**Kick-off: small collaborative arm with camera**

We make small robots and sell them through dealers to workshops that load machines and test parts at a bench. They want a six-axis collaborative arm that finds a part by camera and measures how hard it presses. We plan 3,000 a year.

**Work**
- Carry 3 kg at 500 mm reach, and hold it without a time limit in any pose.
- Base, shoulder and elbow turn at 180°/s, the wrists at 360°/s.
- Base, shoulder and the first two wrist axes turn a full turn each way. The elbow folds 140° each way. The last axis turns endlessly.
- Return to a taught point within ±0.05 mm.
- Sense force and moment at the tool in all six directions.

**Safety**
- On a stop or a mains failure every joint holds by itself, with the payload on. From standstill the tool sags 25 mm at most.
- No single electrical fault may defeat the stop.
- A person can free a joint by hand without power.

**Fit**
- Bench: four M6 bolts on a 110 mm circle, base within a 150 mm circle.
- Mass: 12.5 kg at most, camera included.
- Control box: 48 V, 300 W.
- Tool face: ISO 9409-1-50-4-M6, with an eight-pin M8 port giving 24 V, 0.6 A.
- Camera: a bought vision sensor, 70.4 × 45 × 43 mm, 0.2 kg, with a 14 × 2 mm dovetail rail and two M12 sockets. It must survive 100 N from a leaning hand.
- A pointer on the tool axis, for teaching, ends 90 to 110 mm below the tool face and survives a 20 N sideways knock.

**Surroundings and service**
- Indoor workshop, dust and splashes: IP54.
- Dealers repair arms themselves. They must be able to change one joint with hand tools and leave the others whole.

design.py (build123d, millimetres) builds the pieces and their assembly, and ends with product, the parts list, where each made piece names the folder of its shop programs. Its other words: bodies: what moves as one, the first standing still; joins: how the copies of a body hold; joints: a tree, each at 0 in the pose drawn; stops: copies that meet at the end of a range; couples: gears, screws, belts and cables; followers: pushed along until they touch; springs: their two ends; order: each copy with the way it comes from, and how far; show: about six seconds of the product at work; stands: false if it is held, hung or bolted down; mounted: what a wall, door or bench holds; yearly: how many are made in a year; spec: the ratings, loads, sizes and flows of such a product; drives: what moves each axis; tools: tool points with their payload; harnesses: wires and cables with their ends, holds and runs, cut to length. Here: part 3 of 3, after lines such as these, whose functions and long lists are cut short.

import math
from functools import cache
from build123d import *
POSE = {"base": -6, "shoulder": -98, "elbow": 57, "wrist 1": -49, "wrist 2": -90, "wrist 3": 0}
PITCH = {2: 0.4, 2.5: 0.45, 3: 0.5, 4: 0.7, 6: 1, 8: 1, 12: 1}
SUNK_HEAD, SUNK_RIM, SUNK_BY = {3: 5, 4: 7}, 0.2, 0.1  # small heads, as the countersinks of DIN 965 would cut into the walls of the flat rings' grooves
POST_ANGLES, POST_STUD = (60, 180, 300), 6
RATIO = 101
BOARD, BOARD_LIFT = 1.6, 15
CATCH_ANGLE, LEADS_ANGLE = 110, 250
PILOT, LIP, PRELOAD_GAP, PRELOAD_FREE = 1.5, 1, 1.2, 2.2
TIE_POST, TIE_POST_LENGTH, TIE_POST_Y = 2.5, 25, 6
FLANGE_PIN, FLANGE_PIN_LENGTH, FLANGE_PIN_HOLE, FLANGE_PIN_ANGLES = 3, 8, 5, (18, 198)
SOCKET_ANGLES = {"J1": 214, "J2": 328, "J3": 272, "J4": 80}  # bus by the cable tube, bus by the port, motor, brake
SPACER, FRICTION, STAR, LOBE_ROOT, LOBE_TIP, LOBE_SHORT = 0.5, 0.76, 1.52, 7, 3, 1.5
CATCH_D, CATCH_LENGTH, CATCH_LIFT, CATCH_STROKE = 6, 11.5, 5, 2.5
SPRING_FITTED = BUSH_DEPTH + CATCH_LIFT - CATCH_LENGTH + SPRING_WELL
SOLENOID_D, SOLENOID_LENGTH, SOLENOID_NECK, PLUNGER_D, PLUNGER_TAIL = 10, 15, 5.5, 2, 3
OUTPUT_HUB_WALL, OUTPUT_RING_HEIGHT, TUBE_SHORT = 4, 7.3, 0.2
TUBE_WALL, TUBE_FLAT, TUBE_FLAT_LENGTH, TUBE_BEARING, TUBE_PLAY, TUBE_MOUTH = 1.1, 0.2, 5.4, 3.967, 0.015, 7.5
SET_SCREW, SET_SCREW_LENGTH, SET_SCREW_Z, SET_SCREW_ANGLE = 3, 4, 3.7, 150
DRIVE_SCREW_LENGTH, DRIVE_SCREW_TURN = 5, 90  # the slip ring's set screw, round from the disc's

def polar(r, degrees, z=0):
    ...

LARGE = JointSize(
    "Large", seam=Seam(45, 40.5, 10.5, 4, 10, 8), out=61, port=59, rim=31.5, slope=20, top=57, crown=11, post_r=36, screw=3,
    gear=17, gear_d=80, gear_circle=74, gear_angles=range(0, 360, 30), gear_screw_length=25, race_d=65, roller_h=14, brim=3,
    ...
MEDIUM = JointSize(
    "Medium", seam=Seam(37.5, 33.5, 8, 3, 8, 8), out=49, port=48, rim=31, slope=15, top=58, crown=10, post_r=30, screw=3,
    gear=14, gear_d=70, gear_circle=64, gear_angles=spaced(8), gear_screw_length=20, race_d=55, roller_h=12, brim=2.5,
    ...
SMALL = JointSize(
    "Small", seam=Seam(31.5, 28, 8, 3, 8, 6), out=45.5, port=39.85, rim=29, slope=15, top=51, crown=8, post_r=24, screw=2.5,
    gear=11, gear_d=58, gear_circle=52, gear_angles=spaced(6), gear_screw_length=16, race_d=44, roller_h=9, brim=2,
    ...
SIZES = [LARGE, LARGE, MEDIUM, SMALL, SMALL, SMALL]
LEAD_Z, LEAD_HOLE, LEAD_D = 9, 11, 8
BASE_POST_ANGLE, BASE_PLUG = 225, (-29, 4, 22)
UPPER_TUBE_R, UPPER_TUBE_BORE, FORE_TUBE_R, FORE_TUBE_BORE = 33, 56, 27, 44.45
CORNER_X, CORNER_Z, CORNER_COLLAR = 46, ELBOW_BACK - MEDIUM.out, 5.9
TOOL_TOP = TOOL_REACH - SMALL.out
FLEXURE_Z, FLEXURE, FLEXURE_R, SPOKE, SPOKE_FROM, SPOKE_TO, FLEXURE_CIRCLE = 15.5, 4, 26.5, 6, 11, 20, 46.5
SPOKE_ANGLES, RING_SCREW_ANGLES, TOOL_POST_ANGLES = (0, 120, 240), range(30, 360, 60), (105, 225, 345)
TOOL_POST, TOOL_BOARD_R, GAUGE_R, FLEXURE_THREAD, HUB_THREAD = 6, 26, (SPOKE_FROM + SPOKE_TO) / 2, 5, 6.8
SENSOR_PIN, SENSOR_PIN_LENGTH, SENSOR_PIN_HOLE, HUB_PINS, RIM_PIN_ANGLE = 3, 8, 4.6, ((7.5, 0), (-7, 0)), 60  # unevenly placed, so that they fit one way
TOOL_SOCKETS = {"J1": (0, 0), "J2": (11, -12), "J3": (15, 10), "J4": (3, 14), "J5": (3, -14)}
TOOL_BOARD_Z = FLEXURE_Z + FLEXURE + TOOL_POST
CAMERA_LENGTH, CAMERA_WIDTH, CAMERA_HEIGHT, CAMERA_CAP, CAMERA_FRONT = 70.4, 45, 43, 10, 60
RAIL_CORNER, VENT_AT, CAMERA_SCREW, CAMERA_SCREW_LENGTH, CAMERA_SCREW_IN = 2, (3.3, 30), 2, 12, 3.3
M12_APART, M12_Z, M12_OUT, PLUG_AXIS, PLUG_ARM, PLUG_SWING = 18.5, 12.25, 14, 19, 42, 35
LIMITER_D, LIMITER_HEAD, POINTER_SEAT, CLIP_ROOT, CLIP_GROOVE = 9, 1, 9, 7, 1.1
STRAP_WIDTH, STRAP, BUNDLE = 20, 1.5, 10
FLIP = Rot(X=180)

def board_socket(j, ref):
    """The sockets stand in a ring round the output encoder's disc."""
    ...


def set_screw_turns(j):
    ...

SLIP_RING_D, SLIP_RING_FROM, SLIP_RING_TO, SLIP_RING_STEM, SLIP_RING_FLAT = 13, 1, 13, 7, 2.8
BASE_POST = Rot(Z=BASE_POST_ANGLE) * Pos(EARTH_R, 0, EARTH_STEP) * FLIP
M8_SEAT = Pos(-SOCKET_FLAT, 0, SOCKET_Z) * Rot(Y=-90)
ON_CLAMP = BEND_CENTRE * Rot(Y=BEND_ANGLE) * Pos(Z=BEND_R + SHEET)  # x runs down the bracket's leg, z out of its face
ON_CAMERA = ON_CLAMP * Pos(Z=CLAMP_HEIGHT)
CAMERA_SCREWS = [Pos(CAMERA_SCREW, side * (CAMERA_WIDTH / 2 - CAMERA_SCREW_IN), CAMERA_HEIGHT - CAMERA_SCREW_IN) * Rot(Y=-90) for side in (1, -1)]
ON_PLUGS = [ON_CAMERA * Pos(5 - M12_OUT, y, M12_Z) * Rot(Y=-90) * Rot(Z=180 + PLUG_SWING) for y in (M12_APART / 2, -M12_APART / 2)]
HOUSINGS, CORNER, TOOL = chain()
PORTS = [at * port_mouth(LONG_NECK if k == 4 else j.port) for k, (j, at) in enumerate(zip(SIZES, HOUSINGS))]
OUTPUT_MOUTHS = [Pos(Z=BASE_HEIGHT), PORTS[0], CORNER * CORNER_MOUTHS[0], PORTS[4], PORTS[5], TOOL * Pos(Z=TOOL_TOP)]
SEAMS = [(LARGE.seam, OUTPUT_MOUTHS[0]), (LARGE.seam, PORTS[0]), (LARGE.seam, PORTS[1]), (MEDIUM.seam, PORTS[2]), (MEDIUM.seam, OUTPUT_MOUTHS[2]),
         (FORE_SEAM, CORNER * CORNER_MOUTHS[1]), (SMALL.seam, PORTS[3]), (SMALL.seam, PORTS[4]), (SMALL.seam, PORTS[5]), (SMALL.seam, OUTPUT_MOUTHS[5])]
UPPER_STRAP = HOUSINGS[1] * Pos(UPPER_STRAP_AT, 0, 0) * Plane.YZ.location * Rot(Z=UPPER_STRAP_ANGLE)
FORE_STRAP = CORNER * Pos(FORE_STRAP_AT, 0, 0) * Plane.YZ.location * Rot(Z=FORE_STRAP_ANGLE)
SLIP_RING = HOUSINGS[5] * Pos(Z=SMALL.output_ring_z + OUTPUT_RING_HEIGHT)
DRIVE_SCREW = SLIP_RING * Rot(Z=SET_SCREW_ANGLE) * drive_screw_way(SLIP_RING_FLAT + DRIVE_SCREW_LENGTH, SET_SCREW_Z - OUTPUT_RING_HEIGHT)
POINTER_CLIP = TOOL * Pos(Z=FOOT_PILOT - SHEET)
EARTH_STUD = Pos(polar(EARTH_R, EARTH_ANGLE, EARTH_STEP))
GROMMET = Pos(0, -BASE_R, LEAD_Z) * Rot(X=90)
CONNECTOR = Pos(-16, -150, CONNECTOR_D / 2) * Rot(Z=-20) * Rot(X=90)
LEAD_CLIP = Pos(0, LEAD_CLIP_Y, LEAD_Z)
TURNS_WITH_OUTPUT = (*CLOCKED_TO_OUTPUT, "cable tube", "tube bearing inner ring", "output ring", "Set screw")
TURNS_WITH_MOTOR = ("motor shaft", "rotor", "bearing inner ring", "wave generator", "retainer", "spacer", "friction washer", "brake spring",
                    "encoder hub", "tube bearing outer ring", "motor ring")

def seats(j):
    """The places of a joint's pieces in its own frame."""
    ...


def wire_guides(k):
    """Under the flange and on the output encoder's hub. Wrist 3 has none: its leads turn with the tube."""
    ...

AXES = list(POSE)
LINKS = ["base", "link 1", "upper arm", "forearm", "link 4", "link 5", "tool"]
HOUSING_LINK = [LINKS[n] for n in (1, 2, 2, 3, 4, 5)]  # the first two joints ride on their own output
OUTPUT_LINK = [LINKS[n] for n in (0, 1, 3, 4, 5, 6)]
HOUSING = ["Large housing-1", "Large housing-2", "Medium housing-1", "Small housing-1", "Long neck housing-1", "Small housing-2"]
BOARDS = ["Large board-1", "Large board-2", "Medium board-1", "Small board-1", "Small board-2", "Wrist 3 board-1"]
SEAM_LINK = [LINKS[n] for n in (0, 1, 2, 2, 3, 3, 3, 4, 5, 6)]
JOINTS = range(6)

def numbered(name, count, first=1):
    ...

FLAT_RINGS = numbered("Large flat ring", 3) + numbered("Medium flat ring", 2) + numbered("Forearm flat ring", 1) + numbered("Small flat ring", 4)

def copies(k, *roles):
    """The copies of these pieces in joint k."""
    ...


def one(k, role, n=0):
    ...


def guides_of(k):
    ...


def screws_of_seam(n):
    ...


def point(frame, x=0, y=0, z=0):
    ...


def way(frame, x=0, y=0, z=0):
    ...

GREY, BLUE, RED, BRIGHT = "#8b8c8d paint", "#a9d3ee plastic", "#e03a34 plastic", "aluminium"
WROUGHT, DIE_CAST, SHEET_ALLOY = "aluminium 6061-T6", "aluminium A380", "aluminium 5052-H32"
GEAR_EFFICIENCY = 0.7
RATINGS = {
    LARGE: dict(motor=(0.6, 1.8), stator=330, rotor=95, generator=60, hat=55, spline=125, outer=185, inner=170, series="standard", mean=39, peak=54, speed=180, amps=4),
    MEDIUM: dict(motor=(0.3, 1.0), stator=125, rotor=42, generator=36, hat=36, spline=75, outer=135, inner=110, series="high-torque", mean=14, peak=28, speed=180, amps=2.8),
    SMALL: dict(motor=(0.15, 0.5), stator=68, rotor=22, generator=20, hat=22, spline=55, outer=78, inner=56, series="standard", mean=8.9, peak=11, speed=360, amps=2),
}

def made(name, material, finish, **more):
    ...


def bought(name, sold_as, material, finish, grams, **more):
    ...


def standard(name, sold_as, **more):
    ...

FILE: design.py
def thread(male, d, start, end, x=0, y=0):
    return {"male": male, "d": d, "pitch": PITCH[d], "from": [x, y, start], "to": [x, y, end]}


def sunk_screw(name, d, length):
    return bought(name, f"small-head countersunk hexalobular screw M{d}x{length}, head {SUNK_HEAD[d]}", "steel", "zinc steel", round(0.007 * d * d * length, 1),
                  threads=[thread(True, d, (d - SUNK_HEAD[d]) / 2 - SUNK_RIM, -length)])


def post(name, d, length):
    return bought(name, f"hexagonal standoff M{d}x{length}, male-female", "steel", "zinc steel", round(0.05 * d * length, 1),
                  threads=[thread(True, d, 0, -POST_STUD), thread(False, d, length, length - min(7, length - 1))])


def joint_pieces(j):
    n, r = j.name, RATINGS[j]
    motor = f"frameless servo motor {j.stator_d} x {j.stack}, 48 V, {r['motor'][0]} N m rated, {r['motor'][1]} N m peak"
    reducer = f"strain wave reducer, {r['series']} hat type, size {j.gear}, 200/202 teeth, with sealed crossed roller bearing"
    seal = f"shaft lip seal {j.shaft_d} x {j.seal_d} x {j.seal_h}, NBR"
    tapped = [thread(False, j.screw, 0, j.roller_h, *polar(j.spline_circle / 2, a)[:2]) for a in j.flange_angles]
    cross = [thread(False, SET_SCREW, 0, 0) | {"from": point(Rot(Z=a), j.tube_d / 2, 0, SET_SCREW_Z), "to": point(Rot(Z=a), j.tube_d / 2 + OUTPUT_HUB_WALL, 0, SET_SCREW_Z)}
             for a in set_screw_turns(j)]
    tube_bearing = f"shielded ball bearing {j.tube_bearing}, {j.tube_d} x {j.tube_bearing_d} x {TUBE_BEARING}"
    disc = f"magnetic nonius encoder disc {j.disc_d}, 32/31 pole pairs of {j.pole}"
    return {
        **made(f"{n} housing", DIE_CAST, GREY),
        **made(f"{n} lid", "PC-ABS", BLUE),
        **made(f"{n} gasket", "foam", "grey rubber"),
        **made(f"{n} flat ring", "rubber NBR", "black rubber"),
        **made(f"{n} wear ring", "PTFE", "grey plastic"),
        **made(f"{n} output flange", WROUGHT, BRIGHT),
        **made(f"{n} cable tube", "stainless steel 304", "stainless steel"),
        **made(f"{n} motor shaft", "alloy steel 42CrMo4", "steel"),
        **made(f"{n} rear plate", WROUGHT, BRIGHT),
        **made(f"{n} retainer", "free-cutting steel 11SMnPb30", "steel"),
        **made(f"{n} encoder hub", "free-cutting steel 11SMnPb30", "steel"),
        **made(f"{n} brake star", "spring steel", "blackened steel"),  # hardened and tempered strip
        **made(f"{n} friction washer", "phosphor bronze", "bronze"),
        **made(f"{n} board", "FR4", "green"),
        **bought(f"{n} stator", motor, "steel", "copper", r["stator"]),
        **bought(f"{n} rotor", motor, "steel", "blackened steel", r["rotor"]),
        **bought(f"{n} wave generator", reducer, "steel", "steel", r["generator"]),
        **bought(f"{n} flexspline", reducer, "steel", "steel", r["hat"]),
        **bought(f"{n} circular spline", reducer, "steel", "blackened steel", r["spline"]),
        **bought(f"{n} roller outer ring", reducer, "steel", "steel", r["outer"]),
        **bought(f"{n} roller inner ring", reducer, "steel", "steel", r["inner"], threads=tapped),
        **standard(f"{n} bearing inner ring", f"BEARING {j.bearing}"),
        **standard(f"{n} bearing outer ring", f"BEARING {j.bearing}"),
        **bought(f"{n} tube bearing inner ring", tube_bearing, "steel", "steel", round(0.1 * j.tube_d, 1)),
        **bought(f"{n} tube bearing outer ring", tube_bearing, "steel", "steel", round(0.1 * j.tube_bearing_d, 1)),
        **bought(f"{n} wave washer", f"bearing preload wave washer {j.bearing_d}, free height {PRELOAD_FREE}, 25 N at {PRELOAD_GAP}",
                 "spring steel", "blackened steel", round(0.006 * j.bearing_d, 2), flexible=True),
        **bought(f"{n} brake spring", f"pack of {j.springs} disc springs {j.shaft_d} x {j.washer_d} x {j.spring_strip}, each {2.4 * j.spring_strip:.2f} high free, {j.brake_newtons} N",
                 "spring steel", "blackened steel", round(0.0042 * j.washer_d**2, 1), flexible=True),
        **bought(f"{n} shaft seal", seal, "rubber NBR", "black rubber", 1.5),
        **bought(f"{n} flange seal", seal, "rubber NBR", "black rubber", 1.5),
        **bought(f"{n} spacer", f"shim washer DIN 988 {j.shaft_d} x {j.washer_d} x {SPACER}", "steel", "steel", 0.8),
        **bought(f"{n} motor ring", f"{disc}, steel back, bore {j.disc_bore}", "steel", "black", round(0.16 * j.disc_d)),
        **bought(f"{n} output ring", f"{disc}, on a steel hub, bore {j.tube_d}", "steel", "black", round(0.42 * j.disc_d), threads=cross),
        **post(f"{n} board post", j.screw, BOARD_LIFT),
        **post(f"{n} lid post", j.screw, j.lid_post),
        **standard(f"{n} gear screw", f"ISO4762 M{j.screw}x{j.gear_screw_length} 10.9"),
        **standard(f"{n} flange screw", f"ISO4762 M{j.screw}x{j.flange_screw_length} 10.9"),
        **standard(f"{n} plate screw", f"ISO4762 M{j.screw}x{j.plate_screw_length}"),
        **standard(f"{n} lid screw", f"ISO7045 M{j.screw}x6"),
    }


# The coil pulls in on 12 V for 0.1 s: 1.2 N cold and 0.74 N at 90 C, against the spring's 0.36. It then holds on 55% of that voltage: 0.9 N hot, against 0.6.
SOLENOID = "tubular push solenoid 10 x 15, 6 V 1.5 W continuous, 12 V 6 W pulsed, stroke 2.5, with plunger tail"
CAPSULE = "capsule slip ring, 4 ways, 60 V 2 A, with flatted brass stem and torque fork"
CAMERA = "vision sensor 1440 x 1080 with lens, lamps and aiming laser, 24 V 0.3 A"
M12_THREADS = [{"male": True, "d": 12, "pitch": 1, "from": [5 - M12_OUT, y, M12_Z], "to": [-M12_OUT, y, M12_Z]} for y in (M12_APART / 2, -M12_APART / 2)]
COVER_THREADS = [thread(False, CAMERA_SCREW, 0, 0) | {"from": point(at, z=CAMERA_SCREW - CAMERA_CAP), "to": point(at, z=-CAMERA_SCREW_LENGTH - 1)} for at in CAMERA_SCREWS]

pieces = {
    **joint_pieces(LARGE), **joint_pieces(MEDIUM), **joint_pieces(SMALL),
    **made("Long neck housing", DIE_CAST, GREY),
    **made("Elbow corner", DIE_CAST, GREY),
    **made("Base", WROUGHT, BRIGHT),
    **made("Base cover", SHEET_ALLOY, BRIGHT),
    **made("Cover gasket", "foam", "grey rubber"),
    **made("Upper arm tube", WROUGHT, BRIGHT),
    **made("Forearm tube", WROUGHT, BRIGHT),
    **made("Forearm flat ring", "rubber NBR", "black rubber"),
    **made("Wrist 3 board", "FR4", "green"),
    **made("Large wire guide", "acetal (POM)", "white plastic"),
    **made("Small wire guide", "acetal (POM)", "white plastic"),
    **made("Catch bush", "phosphor bronze", "bronze"),
    **made("Catch pin", "alloy steel 42CrMo4", "steel"),
    **made("Catch spring", "spring steel", "steel"),
    **made("Sensor body", WROUGHT, BRIGHT),
    **made("Tool plate", WROUGHT, BRIGHT),
    **made("Flexure", "aluminium 7075-T6", BRIGHT),
    **made("Tool board", "FR4", "green"),
    **made("Camera bracket", SHEET_ALLOY, BRIGHT),
    **made("Dovetail clamp", WROUGHT, "black"),
    **made("Pointer foot", "acetal (POM)", RED),
    **made("Pointer", "acetal (POM)", RED),
    **bought("Solenoid", SOLENOID, "steel", "blue paint", 6, threads=[thread(True, 6, 0, -SOLENOID_NECK)]),
    **bought("Plunger", SOLENOID, "steel", "steel", 1.5),
    **bought("Slip ring rotor", CAPSULE, "brass", "brass", 3),
    **bought("Slip ring stator", CAPSULE, "PBT", "black plastic", 3),
    **bought("Strain gauge", "foil strain gauge, two full bridges (bending, shear), 1000 ohm, compensated for aluminium, with leads", "polyimide", "orange plastic", 0.02),
    **bought("Tool socket", "M8 panel socket, 8 pins, with leads, 30 V 1.5 A", "brass", "nickel", 4, threads=[thread(True, 8, 0, -4)]),
    **bought("Grommet", "strain relief grommet for 8 mm cable", "rubber NBR", "black rubber", 1),
    **bought("Lead clip", "rubber-lined P-clip for 8 mm cable, M4", "steel", "zinc steel", 4),
    **bought("Arm connector", "twist-lock connector, 9 pins, 60 V 5 A a pin, moulded on the lead", "PA6", "black plastic", 22),
    **bought("Limiter", "headed, knurled compression limiter for M6, 6 long", "steel", "zinc steel", 1.7),
    **bought("Camera", CAMERA, "aluminium", "black paint", 150, threads=COVER_THREADS),
    **bought("Camera screw", CAMERA, "steel", "blackened steel", 0.4, threads=[thread(True, CAMERA_SCREW, 0, -CAMERA_SCREW_LENGTH)]),
    **bought("Camera back", CAMERA, "aluminium", "#d8d9d6 paint", 47, threads=M12_THREADS),
    **bought("Camera window", CAMERA, "acrylic", "clear", 3),
    **bought("Camera plug", "angled M12 plug, moulded on its cable", "TPU", "black plastic", 16, threads=[thread(False, 12, 0, 6)]),
    **bought("Upper arm strap", "hook-and-loop cable strap 20 x 300", "fabric", "black fabric", 4),
    **bought("Forearm strap", "hook-and-loop cable strap 20 x 250", "fabric", "black fabric", 3),
    **sunk_screw("Seam screw M4", 4, 10), **sunk_screw("Seam screw M3", 3, 8), **sunk_screw("Cover screw", 3, 8),
    **post("Tool board post", 3, TOOL_POST),
    **post("Tie post", TIE_POST, TIE_POST_LENGTH),
    **standard("Set screw", f"ISO4026 M{SET_SCREW}x{SET_SCREW_LENGTH}"), **standard("Lead clip screw", "ISO4762 M4x10"),
    **standard("Slip ring screw", f"ISO4026 M{SET_SCREW}x{DRIVE_SCREW_LENGTH}"), **standard("Flange dowel", f"ISO2338 {FLANGE_PIN}x{FLANGE_PIN_LENGTH}"),
    **standard("Sensor dowel", f"ISO2338 {SENSOR_PIN}x{SENSOR_PIN_LENGTH}"),
    **standard("Pointer clip", f"DIN6799 {CLIP_ROOT}"),
    **standard("Solenoid nut", "ISO4035 M6"), **standard("Earth screw", "ISO4762 M3x6"),
    **standard("Flexure screw", "ISO4762 M3x8"), **standard("Hub screw", "ISO4762 M3x10"), **standard("Tool board screw", "ISO4762 M3x5"),
    **standard("Sensor seal", "ORING 20x1.5"), **standard("Tool dowel", "ISO2338 6x10"), **standard("Tool screw", "ISO4762 M6x16", finish="zinc steel"),
    **standard("Clamp screw", "ISO7380 M4x10", finish="zinc steel"), **standard("Pinch screw", "ISO4762 M4x20"),
}

# Bodies

bodies = {
    "base": ["Base-1", "Base cover-1", "Cover gasket-1", "Grommet-1", "Lead clip-1", "Lead clip screw-1", "Arm connector-1", "Earth screw-1", "Tie post-7", *numbered("Cover screw", 3)],
    "link 1": [],
    "upper arm": ["Upper arm tube-1", "Upper arm strap-1"],
    "forearm": ["Elbow corner-1", "Forearm tube-1", "Forearm strap-1"],
    "link 4": [],
    "link 5": ["Slip ring stator-1"],
    "tool": ["Sensor body-1", "Tool plate-1", "Sensor seal-1", "Flexure-1", "Tool board-1", "Tool socket-1", "Slip ring rotor-1", "Slip ring screw-1", *numbered("Strain gauge", 3),
             *numbered("Flexure screw", 6), *numbered("Hub screw", 4), *numbered("Sensor dowel", 3), *numbered("Tool board post", 3), *numbered("Tool board screw", 3),
             "Tool dowel-1", "Camera bracket-1", "Pointer foot-1", "Pointer-1", "Pointer clip-1", *numbered("Limiter", 4), *numbered("Tool screw", 4), "Dovetail clamp-1", *numbered("Clamp screw", 2),
             "Pinch screw-1", "Camera-1", "Camera back-1", "Camera window-1", *numbered("Camera screw", 2), *numbered("Camera plug", 2)],
}
for n, link in enumerate(SEAM_LINK):
    bodies[link] += [FLAT_RINGS[n], *screws_of_seam(n)]
for k, axis in enumerate(AXES):
    still = [role for role in seats(SIZES[k]) if role not in (*TURNS_WITH_OUTPUT, *TURNS_WITH_MOTOR, "brake star", "Catch pin", "Plunger")]
    bodies[HOUSING_LINK[k]] += [HOUSING[k], BOARDS[k], *copies(k, *still)]
    bodies[OUTPUT_LINK[k]] += copies(k, *TURNS_WITH_OUTPUT) + guides_of(k)
    bodies[f"{axis} rotor"] = copies(k, *TURNS_WITH_MOTOR)
    bodies[f"{axis} star"] = copies(k, "brake star")
    bodies[f"{axis} plunger"] = copies(k, "Plunger")
    bodies[f"{axis} catch"] = copies(k, "Catch pin")


# Joins. Every screw, post and nut goes in with thread lock.

def joint_joins(k):
    housing, shaft, flange = HOUSING[k], one(k, "motor shaft"), one(k, "output flange")
    return [
        [one(k, "stator"), housing, "glue"], [one(k, "shaft seal"), housing, "press"], [one(k, "wear ring"), housing, "press"],
        [one(k, "rotor"), shaft, "glue"], *[[copy, one(k, "encoder hub"), "glue"] for copy in copies(k, "motor ring", "tube bearing outer ring")],
        *[[copy, shaft, "press"] for copy in copies(k, "bearing inner ring", "retainer", "encoder hub", "wave generator")],
        [one(k, "flange seal"), flange, "press"], [one(k, "cable tube"), flange, "glue"],
        *[[dowel, one(k, "circular spline"), "press"] for dowel in copies(k, "Flange dowel")], *[[guide, one(k, "cable tube"), "press"] for guide in guides_of(k)],
        [one(k, "bearing outer ring"), housing, "glue"], [one(k, "bearing outer ring", 1), one(k, "rear plate"), "glue"],
        [*copies(k, "Catch bush", "rear plate"), "press"], [*copies(k, "gasket", "lid"), "glue"],
    ]

joins = [
    *[join for k in JOINTS for join in joint_joins(k)],
    *[[gauge, "Flexure-1", "glue"] for gauge in numbered("Strain gauge", 3)],
    ["Cover gasket-1", "Base cover-1", "glue"], ["Grommet-1", "Base-1", "press"], ["Tool dowel-1", "Tool plate-1", "press"], ["Pointer-1", "Pointer foot-1", "press"],
    ["Sensor dowel-1", "Tool plate-1", "press"], ["Sensor dowel-2", "Tool plate-1", "press"], ["Sensor dowel-3", "Sensor body-1", "press"],
    *[[limiter, "Pointer foot-1", "press"] for limiter in numbered("Limiter", 4)],
    ["Camera-1", "Dovetail clamp-1", "clamp"], ["Upper arm strap-1", "Upper arm tube-1", "tie"], ["Forearm strap-1", "Forearm tube-1", "tie"],
]

# Axes, motors and brakes. The catches are drawn up, as without power; each axis turns after its plunger has pushed the catch down.
# At a friction of 0.2 the star slips at 56, 30 or 11 N m at the joint, about the drive's peak; weight and payload ask 37, 18 and 5.
# At 0.15 it still holds them, and at 0.3 a catch that strikes at speed puts 73 N m through the shoulder's gear, which bears 110 for a moment.

TRAVEL = {"base": 360, "shoulder": 360, "elbow": 160, "wrist 1": 360, "wrist 2": 360}  # each way from zero; wrist 3 is endless
# The elbow folds right up, and wrist 1 goes right round, once these axes have turned the tool away from the arm.
MAKE_ROOM = {"elbow": {"shoulder": -90, "wrist 2": 0, "wrist 1": -97}, "wrist 1": {"wrist 2": 0}}
joints, couples, followers, drives, stops, springs = [], [], [], [], [], []
for k, (axis, j, frame) in enumerate(zip(AXES, SIZES, HOUSINGS)):
    rotor, star, plunger, catch = (f"{axis} {part}" for part in ("rotor", "star", "plunger", "catch"))
    link, along = HOUSING_LINK[k], way(frame, z=1)
    sense = -1 if axis in ("shoulder", "elbow") else 1
    released, room = {plunger: -CATCH_STROKE}, MAKE_ROOM.get(axis, {})
    clear = {f"{other} plunger": -CATCH_STROKE for other in (axis, *room)} | {other: angle - POSE[other] for other, angle in room.items()}
    limits = {"range": [-TRAVEL[axis] - POSE[axis], TRAVEL[axis] - POSE[axis]]} if axis in TRAVEL else {}
    well = frame * seats(j)["Catch spring"][0]
    joints += [
        {"name": axis, "type": "hinge", "on": LINKS[k], "moves": LINKS[k + 1], "at": point(frame, z=j.roller_z), "axis": way(frame, z=sense), "after": clear, **limits},
        {"name": rotor, "type": "hinge", "on": link, "moves": rotor, "at": point(frame, z=j.stack_z), "axis": along, "after": released},
        {"name": star, "type": "hinge", "on": rotor, "moves": star, "at": point(frame * seats(j)["brake star"][0]), "axis": along, "after": released,
         "holds_by": [one(k, "friction washer", 1), one(k, "brake star")]},
        {"name": plunger, "type": "slide", "on": link, "moves": plunger, "at": point(frame * seats(j)["Plunger"][0]), "axis": along, "range": [-CATCH_STROKE, 0]},
        {"name": catch, "type": "slide", "on": link, "moves": catch, "at": point(well), "axis": along, "range": [-CATCH_STROKE, 0]},
    ]
    ratio, spline = (-RATIO * sense, "flexspline") if link == LINKS[k + 1] else (RATIO * sense, "circular spline")
    couples.append({"follows": rotor, "drive": axis, "ratio": ratio, "between": copies(k, "wave generator", spline), "unit": True})
    rated = min(math.floor(RATINGS[j]["motor"][0] * RATIO * GEAR_EFFICIENCY), RATINGS[j]["mean"])
    drives.append({"joint": axis, "by": copies(k, "stator", "rotor"), "rated": rated, "peak": RATINGS[j]["peak"], "speed": RATINGS[j]["speed"], "brake": True})
    followers.append({"joint": catch, "between": copies(k, "Catch pin", "Plunger"), "toward": 1})
    stops += [{"joint": plunger, "at": at, "between": copies(k, "Plunger", "Solenoid")} for at in (-CATCH_STROKE, 0)]
    springs.append({"copy": one(k, "Catch spring"), "from": [link, point(well)], "to": [catch, point(well, z=SPRING_FITTED)]})


# Order of assembly

def put(names, frame, travel):
    """A step along the frame's z axis: from above, or from below if travel is negative."""
    return {"put": [names] if isinstance(names, str) else names, "from": way(frame, z=math.copysign(1, travel)), "travel": abs(travel)}


def joint_steps(k):
    """Builds one joint on the bench, all but its lid."""
    axis, frame = AXES[k], HOUSINGS[k]

    def down(*roles, n=None):
        return put([one(k, role, n) for role in roles] if n is not None else copies(k, *roles), frame, 120)

    def up(*roles, n=None):
        return {**down(*roles, n=n), "from": way(frame, z=-1)}

    bearing = ("bearing inner ring", "bearing outer ring")
    rotor = [{"put": copies(k, "motor shaft")}, down("rotor"), up(*bearing, n=0), down(*bearing, n=1)]
    gear = [{"put": copies(k, "circular spline")}, up("Flange dowel"),  # pressed while the ring lies alone on the anvil, so that no force passes the rollers
            down("flexspline", "wave generator", "roller outer ring", "roller inner ring")]
    output = [{"put": copies(k, "output flange")}, down("flange seal"), down("cable tube")]
    board = [{"put": [BOARDS[k]]}, down("Solenoid", "Plunger"), up("Solenoid nut")]
    plate = [{"put": copies(k, "rear plate")}, down("Catch bush")]
    steps = [
        {"put": [HOUSING[k]]}, up("wear ring"), down("shaft seal"), down("wave washer"), down("stator"),
        {"group": f"{axis} shaft", "steps": rotor}, put(f"@{axis} shaft", frame, 120),
        {"group": f"{axis} plate", "steps": plate}, put(f"@{axis} plate", frame, 120), down("plate screw"),
        down("retainer"), down("spacer", n=0), down("friction washer", n=0), down("brake star"), down("friction washer", n=1), down("spacer", n=1),
        down("brake spring"), down("encoder hub"), down("motor ring"),
        {"group": f"{axis} gear", "steps": gear}, put(f"@{axis} gear", frame, -120), up("gear screw"),
        {"group": f"{axis} output", "steps": output}, put(f"@{axis} output", frame, -120), up("flange screw"),
        down("tube bearing inner ring", "tube bearing outer ring"), down("board post"), down("Tie post"), down("Catch spring"), down("Catch pin"),
        {"group": f"{axis} board", "steps": board}, put(f"@{axis} board", frame, 60),
        down("output ring"), put(copies(k, "Set screw"), frame * seats(SIZES[k])["Set screw"][0], 6), down("lid post"),
    ]
    if axis == "wrist 3":
        steps += [put(["Slip ring rotor-1", "Slip ring stator-1"], frame, 30), put("Slip ring screw-1", DRIVE_SCREW, 6)]
    else:
        steps += [put(guide, at, 15) for guide, at in zip(guides_of(k), wire_guides(k))]
    return {"group": f"{axis} joint", "steps": steps}


def close_seam(n):
    """Radial screws, opposite ones in turn."""
    seam, mouth = SEAMS[n]
    steps = [put(name, mouth * at, 15) for name, at in zip(screws_of_seam(n), seam.screws(seam.groove))]
    half = seam.count // 2
    return [*[step for pair in zip(steps[:half], steps[half:]) for step in pair], {"put": [FLAT_RINGS[n]], "in_place": "opened"}]


def close_lid(k):
    """The gasket is stuck into the lid's rebate on the bench."""
    lid, frame = f"{AXES[k]} lid", HOUSINGS[k]
    return [{"group": lid, "steps": [{"put": copies(k, "lid")}, put(copies(k, "gasket"), frame, -50)]}, put(f"@{lid}", frame, 50), put(copies(k, "lid screw"), frame, 50)]


sensor_steps = [
    {"put": ["Sensor body-1"]}, put("Sensor dowel-3", TOOL, 50),
    {"group": "flexure", "steps": [{"put": ["Flexure-1"]}, put(numbered("Tool board post", 3), TOOL, 20), put(numbered("Strain gauge", 3), TOOL, 20)]},
    put("@flexure", TOOL, 50), put(numbered("Flexure screw", 6), TOOL, 50),
    {"group": "tool face", "steps": [{"put": ["Tool plate-1"]}, put(numbered("Sensor dowel", 2), TOOL, 20), put("Sensor seal-1", TOOL, 20)]},
    put("@tool face", TOOL, -20), put(numbered("Hub screw", 4), TOOL, 50),
    put("Tool socket-1", TOOL * M8_SEAT, 15), put("Tool board-1", TOOL, 50), put(numbered("Tool board screw", 3), TOOL, 50),
]
camera_steps = [
    {"put": ["Camera bracket-1"]}, put("Dovetail clamp-1", TOOL * ON_CLAMP, 20), put(numbered("Clamp screw", 2), TOOL * ON_CLAMP, -12),
    put(["Camera-1", "Camera back-1", "Camera window-1", *numbered("Camera screw", 2)], TOOL * ON_CLAMP * Rot(Y=90), 60),
    put("Pinch screw-1", TOOL * ON_CLAMP * Rot(X=-90), 30),
]
order = [
    {"put": ["Base-1"]}, put("Grommet-1", GROMMET, 20), put("Arm connector-1", Pos(), 20), put("Tie post-7", Pos(), -70), put("Earth screw-1", Pos(), -80),
    joint_steps(0), put("@base joint", OUTPUT_MOUTHS[0], 30), *close_seam(0),
    put("Lead clip-1", Pos(), -30), put("Lead clip screw-1", Pos(), -30),
    {"group": "base cover", "steps": [{"put": ["Base cover-1"]}, put("Cover gasket-1", Pos(), 20)]}, put("@base cover", Pos(), -20), put(numbered("Cover screw", 3), Pos(), -20),
    joint_steps(1), put("@shoulder joint", PORTS[0], 30), *close_seam(1),
    put("Upper arm tube-1", PORTS[1], 30), *close_seam(2),
    joint_steps(2), put("@elbow joint", PORTS[1], 30), *close_seam(3),
    put("Elbow corner-1", HOUSINGS[2], -30), *close_seam(4),
    put("Forearm tube-1", PORTS[3], -30), *close_seam(5),
    joint_steps(3), put("@wrist 1 joint", PORTS[3], -30), *close_seam(6),
    joint_steps(4), put("@wrist 2 joint", PORTS[4], -30), *close_seam(7),
    joint_steps(5), put("@wrist 3 joint", PORTS[5], -30), *close_seam(8),
    {"group": "sensor flange", "steps": sensor_steps}, put("@sensor flange", TOOL, -30), *close_seam(9),
    *[step for k in JOINTS for step in close_lid(k)],
    put("Tool dowel-1", TOOL, -20), {"group": "camera", "steps": camera_steps}, put("@camera", TOOL, -60),
    {"group": "pointer", "steps": [{"put": ["Pointer foot-1"]}, put(numbered("Limiter", 4), TOOL, -20), put("Pointer-1", TOOL, -25),
                                   put("Pointer clip-1", POINTER_CLIP * Rot(Y=90), -12)]},
    put("@pointer", TOOL, -20), put(numbered("Tool screw", 4), TOOL, -30),
    put(numbered("Camera plug", 2), TOOL * ON_PLUGS[0], 10),
    {"put": ["Upper arm strap-1", "Forearm strap-1"], "in_place": "wound"},
]

# Wiring
# 48 V, 6 A at most, comes from the control box by the arm lead and runs from board to board beside a twisted RS-485 pair and two run lines; the base is earthed.
# As far as wrist 3, each pole has two wires and two 3 A contacts, so that every link bears all that the supply gives.
# Each joint board drives its motor with three half bridges (J3), and makes 5 V for the encoder heads, 3.3 V for its two processors and 12 V for
# gates and brake solenoid (J4, 0.5 A to pull in, 0.25 A to hold). A 1 A fuse on wrist 3's board guards the slip ring and its leads.
# The tool board reads the gauges and, behind a 0.5 A fuse, gives 0, 12 or 24 V at 0.6 A to the M8 socket.
# The stop button is on the pendant. The arm slows under power for 0.5 s at most; then the control box's two safety relays each open a run line (48 V, 3 mA)
# and cut the supply. They also open when the mains fail. On every joint board RUN_1 enables the 12 V converter, and RUN_2, with the second processor's permit,
# closes a switch behind it. Either one alone opens the bridges and lets the catch rise, whatever the motors do to the bus.
# The box's dump resistor holds the bus to 52 V. Should it fail, a comparator on each board drops the 12 V at 55 V, and a suppressor diode takes the windings' charge.
# The camera takes 24 V 0.3 A and Ethernet from the control box by two cables outside the arm; while they are fitted, the user limits the axes in the controller.

TOOL_PORT = ("AI3", "AI2", "TO0", "TO1", "+24V", "TI0", "TI1", "GND")
TOOL_COLOURS = ("white", "brown", "green", "yellow", "grey", "pink", "blue", "red")
COLOURS = {"+48V": "red", "+48VT": "red", "GND": "black", "BUS_A": "white", "BUS_B": "blue", "RUN_1": "orange", "RUN_2": "violet", "U": "yellow", "V": "red", "W": "black"}
# Fine-stranded PTFE wires lie loose in the tubes, and are tied with the axis at zero. A full turn twists them between the wire guides
# by 3060 degrees a metre in base and shoulder, where they bear 3440, and by 3810 in the wrists, where they bear 3820; the loose wire beyond the guides eases both.
LINK_WIRES = ["AWG24", "AWG24", "AWG24", "0.15 mm2", "0.15 mm2"]  # from each joint to the next
SUPPLY_AMPS = 6
BUS, TOOL_BUS = ("+48V", "+48V", "GND", "GND", "BUS_A", "BUS_B", "RUN_1", "RUN_2"), ("+48VT", "GND", "BUS_A", "BUS_B")


def motor_pins(j):
    return list("UUVVWW" if j is LARGE else "UVW")


def gauge_pins(n):
    return ["+2V5", *(f"{bridge}{n + 1}_{side}" for bridge in ("BEND", "SHEAR") for side in "PN"), "GND"]


def bus_wires(nets, power, data, amps):
    sizes = [(data, 0.05) if net.startswith(("BUS", "RUN")) else (power, amps) for net in nets]
    return [[net, f"a.{n}", f"b.{n}", f"{size} {COLOURS[net]}", load] for n, (net, (size, load)) in enumerate(zip(nets, sizes), 1)]


def link_wires(power):
    return bus_wires(BUS, f"{power} PTFE flex", "AWG28 PTFE flex", SUPPLY_AMPS / 2)


def socket(k, ref):
    """The wires through the cable tube and the motor's leads get this housing on the bench, once they are threaded."""
    return {"board": BOARDS[k], "ref": ref, "fitted_in_place": ref in ("J1", "J3"), "keyed": "label"}


def leads(copy, frame, pitch):
    """A unit's own wires, which leave along the frame's z axis."""
    return {"on": copy, "by": "lead", "at": point(frame), "out": way(frame, z=1), "row": way(frame, y=1), "pitch": pitch}


def across_the_post(k):
    """Where the bus wires cross a lid post, aslant along y."""
    j = SIZES[k]
    height, slant = (15, 45) if j is SMALL else (10, -45)
    return HOUSINGS[k] * Pos(TIE_OFFSET - j.post_r, 0, j.board_top + height) * Rot(X=slant)


def tie(k, ref):
    """A cable tie between each bus plug and the wires' twist: on a lid post toward the cable tube, on the tie post toward the port.
    There the wires slant outward, away from the brake's star."""
    j, at = SIZES[k], HOUSINGS[k]
    if ref == "J1":
        return {"tie": one(k, "lid post", 1), "at": point(across_the_post(k)), "along": way(across_the_post(k), y=1)}
    return {"tie": one(k, "Tie post"), "at": point(at, j.tie_post_x + 1.4, TIE_POST_Y - TIE_OFFSET, j.board_top + 3), "along": way(at, 0.2, 0, -1)}


def to_the_tie(k, ref):
    j, (x, y) = SIZES[k], board_socket(SIZES[k], ref)
    return [point(HOUSINGS[k], (x + (TIE_OFFSET - j.post_r if ref == "J1" else j.tie_post_x)) / 2, y / 2, j.board_top + 15.5)]


def down_the_tube(k):
    j, at = SIZES[k], HOUSINGS[k]
    return [point(across_the_post(k), 7, 8), point(at, -4, 2, j.board_top + 17.5), point(at, z=j.tube_top), point(at), point(at, z=j.tube_z - 2)]


def out_of_the_port(k):
    j, at = SIZES[k], HOUSINGS[k]
    return [point(at, j.catch_r + 4.5, 0, j.plate_top + 2), point(at, j.r, 0, 1.5)]


def bus_link(k):
    """From joint k to the next. A link is threaded into its joint on the bench and tested there; the one in the upper arm comes with both plugs.
    Tubes and corner are slipped over its free end, whose plug goes through the other joint's window as that seam closes."""
    first, second = "J2" if k < 2 else "J1", "J1" if k == 0 else "J2"
    route, (start, middle, end) = {"J1": down_the_tube, "J2": out_of_the_port}, LINK_LENGTHS[k]
    between = [point(CORNER, 12, 0, -10), point(CORNER, CORNER_X)] if k == 2 else []
    laid, joined = "@shoulder joint" if k == 1 else guides_of(max(k, 1))[-1], {"after": f"@{AXES[k + 1]} joint"}
    near, far = (joined, {}) if k == 0 else ({}, joined)
    through = ["near", middle, *route[first](k), *between, *reversed(route[second](k + 1)), "far"]
    return {"name": f"Bus to {AXES[k + 1]}", "after": laid, "ends": {"a": socket(k, first) | near, "b": socket(k + 1, second) | far},
            "holds": {"near": tie(k, first) | near, "far": tie(k + 1, second) | far},
            "runs": [["a", start, *to_the_tie(k, first), "near"], {"via": through, "cover": "twisted"} if k == 1 else through, ["far", end, *to_the_tie(k + 1, second), "b"]],
            "wires": link_wires(LINK_WIRES[k])}


def motor_leads(k):
    j, at = SIZES[k], HOUSINGS[k] * Rot(Z=LEADS_ANGLE)
    notch, (x, y, _), pins = j.catch_r + 3.5, polar(j.socket_r, SOCKET_ANGLES["J3"] - LEADS_ANGLE), motor_pins(j)
    way_up = [point(at, notch, 0, j.plate_top), point(at, notch, 0, j.board_top + 6), point(at, (notch + x) / 2, y / 2, j.board_top + 14)]
    return {"name": f"{AXES[k].capitalize()} motor leads", "after": f"@{AXES[k]} board",
            "ends": {"a": leads(one(k, "stator"), at * Pos(j.stator_d / 2 - 2, 0, j.deck - 3.5) * Rot(Y=90), 1.2), "b": socket(k, "J3")},
            "runs": [["a", MOTOR_LENGTHS[j], *way_up, "b"]],
            "wires": [[net, f"a.{n}", f"b.{n}", f"AWG22 PTFE {COLOURS[net]}", RATINGS[j]["amps"] * 3 / len(pins)] for n, net in enumerate(pins, 1)]}


def brake_leads(k):
    j = SIZES[k]
    (x, y, z), (u, v) = polar(j.catch_r, CATCH_ANGLE, j.board_top + SOLENOID_LENGTH - 1), board_socket(j, "J4")
    side = HOUSINGS[k] * Pos(x, y, z) * Rot(Z=math.degrees(math.atan2(v - y, u - x))) * Pos(SOLENOID_D / 2, 0, 0) * Rot(Y=90)
    return {"name": f"{AXES[k].capitalize()} brake leads", "after": f"@{AXES[k]} board", "ends": {"a": leads(one(k, "Solenoid"), side, 1), "b": socket(k, "J4")},
            "runs": [["a", BRAKE_LENGTHS[j], "b"]], "wires": [["+12V", "a.1", "b.1", "AWG28 PTFE red", 0.25], ["BRAKE", "a.2", "b.2", "AWG28 PTFE black", 0.25]]}


def gauge_leads(n):
    gauge, plug = polar(GAUGE_R, SPOKE_ANGLES[n]), TOOL_SOCKETS[f"J{n + 3}"]
    arch = [point(TOOL, *gauge[:2], TOOL_BOARD_Z + 6), point(TOOL, (gauge[0] + plug[0]) / 2, (gauge[1] + plug[1]) / 2, TOOL_BOARD_Z + 13)]
    return {"name": f"Gauge {n + 1} leads", "after": "Tool board-1",
            "ends": {"a": leads(f"Strain gauge-{n + 1}", TOOL * Pos(*gauge[:2], FLEXURE_Z + FLEXURE + 0.4), 0.7),
                     "b": {"board": "Tool board-1", "ref": f"J{n + 3}", "fitted_in_place": True, "keyed": "label"}},
            "runs": [["a", GAUGE_LENGTH, *arch, "b"]],
            "wires": [[net, f"a.{pin}", f"b.{pin}", f"AWG32 PTFE {colour}", 0.01] for pin, (net, colour) in enumerate(zip(gauge_pins(n), ("red", "green", "white", "yellow", "blue", "black")), 1)]}


LINK_LENGTHS = [(35, 218, 26), (35, 250, 32), (26, 370, 29), (27, 174, 29), (27, 160, 29)]
MOTOR_LENGTHS = {LARGE: 65, MEDIUM: 60, SMALL: 60}
BRAKE_LENGTHS = {LARGE: 20, MEDIUM: 20, SMALL: 20}
GAUGE_LENGTH, TIE_OFFSET = 32, 4.8

lead_cores = bus_wires(BUS, "AWG22 silicone", "AWG22 silicone", SUPPLY_AMPS / 2) + [["PE", "a.9", "earth.1", "AWG20 silicone green-yellow", 0]]


def base_plug(side, mate):
    """One half of the latched pair in the base, which is reached from below."""
    return {"on": "Base-1", "by": "Micro-Fit 2x4", "at": list(BASE_PLUG), "out": [0, side, 0], "row": [0, 0, 1], "mates": mate, "after": "@base joint"}


arm_lead = {
    "name": "Arm lead", "after": "Earth screw-1",
    "ends": {"plug": {"on": "Arm connector-1", "by": "mould", "at": point(CONNECTOR), "out": way(CONNECTOR, z=-1)},
             "a": {"by": "strip", "at": point(GROMMET, z=-36), "along": way(GROMMET, z=-1)}, "b": base_plug(1, "Bus to base.a") | {"fitted_in_place": True},
             "earth": {"on": "Earth screw-1", "by": "ring M3", "at": point(EARTH_STUD), "out": [0, -1, 0], "row": [0, 0, -1]}},
    "holds": {"clip": {"by": "Lead clip-1", "at": point(LEAD_CLIP), "along": [0, 1, 0], "after": "Lead clip-1"}},
    "runs": [["plug", 115, point(GROMMET), "clip", 10.3, "a", 85, [0, 10, 10], [-14, 26, 16], "b"], ["a", 80, [14, 0, 35], "earth"]],
    "cables": [{"kind": "8x0.34 + 0.5 screened silicone cable, white", "d": LEAD_D, "from": "plug", "to": "a",
                "cores": [[net, str(n), str(n), wire.split()[-1], amps] for n, (net, _, _, wire, amps) in enumerate(lead_cores, 1)]}],
    "wires": lead_cores,
}
base_link = {
    "name": "Bus to base", "after": guides_of(0)[-1], "ends": {"a": base_plug(-1, "Arm lead.b"), "b": socket(0, "J1")},
    "holds": {"foot": {"tie": "Tie post-7", "at": point(BASE_POST, -TIE_OFFSET, 0, 18), "along": [0, 0, 1], "after": "@base joint"}, "post": tie(0, "J1")},
    "runs": [["a", 36, "foot", 220, [-8, -8, 64], *reversed(down_the_tube(0)), "post", 26, *to_the_tie(0, "J1"), "b"]], "wires": link_wires(LINK_WIRES[0]),
}
brush_leads = {
    "name": "Slip ring brush leads", "after": "Slip ring stator-1",
    "ends": {"a": socket(5, "J1"), "b": leads("Slip ring stator-1", HOUSINGS[5] * Rot(Z=SOCKET_ANGLES["J1"]) * Pos(SLIP_RING_D / 2, 0, SMALL.tube_top + 8.6) * Rot(Y=90), 1)},
    "runs": [["a", 22, "b"]], "wires": bus_wires(TOOL_BUS, "AWG28 PTFE", "AWG28 PTFE", 0.35),
}
ring_leads = {
    "name": "Slip ring rotor leads", "after": "Slip ring rotor-1",
    "ends": {"a": leads("Slip ring rotor-1", SLIP_RING * Pos(Z=-SLIP_RING_STEM) * FLIP, 0.9), "b": {"board": "Tool board-1", "ref": "J1", "fitted_in_place": True}},
    "runs": [["a", 119, point(TOOL, z=TOOL_TOP - 2), point(TOOL, 7, 4, 40), point(TOOL, 13, 0, 38), point(TOOL, 7, -4, 37.5), "b"]], "wires": bus_wires(TOOL_BUS, "AWG28 PTFE", "AWG28 PTFE", 0.35),
}
port_leads = {
    "name": "Tool socket leads", "after": "Tool board-1",
    "ends": {"a": leads("Tool socket-1", TOOL * M8_SEAT * Pos(Z=-4) * FLIP, 0.8), "b": {"board": "Tool board-1", "ref": "J2", "fitted_in_place": True}},
    "runs": [["a", 55, point(TOOL, -19, 0, 25), point(TOOL, -15, -3, 35), point(TOOL, -5, -8, 39), point(TOOL, 6, -10, 40), "b"]],
    "wires": [[net, f"a.{n}", f"b.{n}", f"AWG28 PTFE {colour}", 0.6] for n, (net, colour) in enumerate(zip(TOOL_PORT, TOOL_COLOURS), 1)],
}


def camera_plug(n, pins):
    at = TOOL * ON_PLUGS[n]
    return {"on": "Camera back-1", "drawn": f"Camera plug-{n + 1}", "by": f"M12 {pins}", "at": point(at, PLUG_ARM, 0, PLUG_AXIS), "out": way(at, z=1), "exit": way(at, x=1)}


# The tail slants from the upper arm down to the bench, where it goes on to the control box.
camera_cables = {
    "name": "Camera cables", "after": "Forearm strap-1",
    "ends": {"data": camera_plug(0, 4), "supply": camera_plug(1, 12), "box": {"by": "open", "at": [215, -50, 6], "out": [0.8, 0.6, 0]}},
    "holds": {"fork": {"at": point(TOOL, 5, -50, -4), "along": way(TOOL, -0.8, 0, -0.6)},
              "forearm": {"by": "Forearm strap-1", "at": point(FORE_STRAP, FORE_TUBE_R + BUNDLE / 2), "along": way(FORE_STRAP, z=-1)},
              "upper arm": {"by": "Upper arm strap-1", "at": point(UPPER_STRAP, UPPER_TUBE_R + BUNDLE / 2), "along": way(UPPER_STRAP, z=-1)}},
    "runs": [["data", 69, "fork"], ["supply", 59, "fork"],
             {"via": ["fork", 300, point(TOOL, -24, -47, -16), point(TOOL, -59, -34, -2), point(TOOL, -102, 11, 51), "forearm"], "cover": "ties"},
             ["forearm", 380, point(CORNER, 34, -52, -33), point(CORNER, -34, -61, -58), point(HOUSINGS[1], 206, 48, 5), "upper arm"],
             ["upper arm", 500, [72, 140, 192], [120, 135, 112], [190, 118, 25], [250, 70, 7], [258, 5, 6], "box"]],
    "cables": [{"kind": "Ethernet robot cable, green", "d": BUNDLE / 2, "from": "data", "to": "box", "amps": 0.05},
               {"kind": "12x0.14 screened robot cable, grey", "d": BUNDLE / 2, "from": "supply", "to": "box", "amps": 0.3}],
}
harnesses = [arm_lead, base_link, *map(bus_link, range(5)), *map(motor_leads, JOINTS), *map(brake_leads, JOINTS), brush_leads, ring_leads, port_leads,
             *map(gauge_leads, range(3)), camera_cables]

product = {
    "name": "Six-axis collaborative arm with vision sensor",
    "yearly": 3000,
    "pieces": pieces,
    "bodies": bodies,
    "joins": joins,
    "joints": joints,
    "couples": couples,
    "followers": followers,
    "drives": drives,
    "stops": stops,
    "springs": springs,
    "harnesses": harnesses,
    "order": order,
    "tools": [{"on": "Tool plate-1", "at": point(TOOL), "payload_kg": 3}],
    "stands": False,
    "mounted": ["Base-1"],
    "show": [
        {"move": {f"{axis} plunger": -CATCH_STROKE for axis in AXES}, "seconds": 0.2},
        {"move": {"base": 40, "shoulder": 12, "elbow": 8, "wrist 1": -35, "wrist 2": 25, "wrist 3": -40}, "seconds": 1.5},
        {"move": {"base": 15, "shoulder": 25, "elbow": 20, "wrist 1": -45, "wrist 2": 0, "wrist 3": 30}, "seconds": 1.4},
        {"move": {"shoulder": 35, "elbow": 37, "wrist 1": -72}, "seconds": 1},
        {"move": {axis: 0 for axis in AXES}, "seconds": 1.8},
        {"move": {f"{axis} plunger": 0 for axis in AXES}, "seconds": 0.2},
    ],
    # 11 kg for the arm, and 0.35 kg for camera, bracket and pointer.
    "spec": {"grams": 11350, "volts": 48, "watts": 300, "ip": 54, "mates": [["Tool plate-1", "PCD 50"], ["Base-1", "PCD 110"]],
             "loads": [{"on": "Tool plate-1", "newtons": 30, "way": [0, 0, -1], "at": point(TOOL)},  # the payload
                       {"on": "Camera-1", "newtons": 100, "way": [0, 0, -1], "at": point(TOOL * ON_CAMERA, CAMERA_CAP, 0, CAMERA_HEIGHT / 2)}]},  # a hand
}
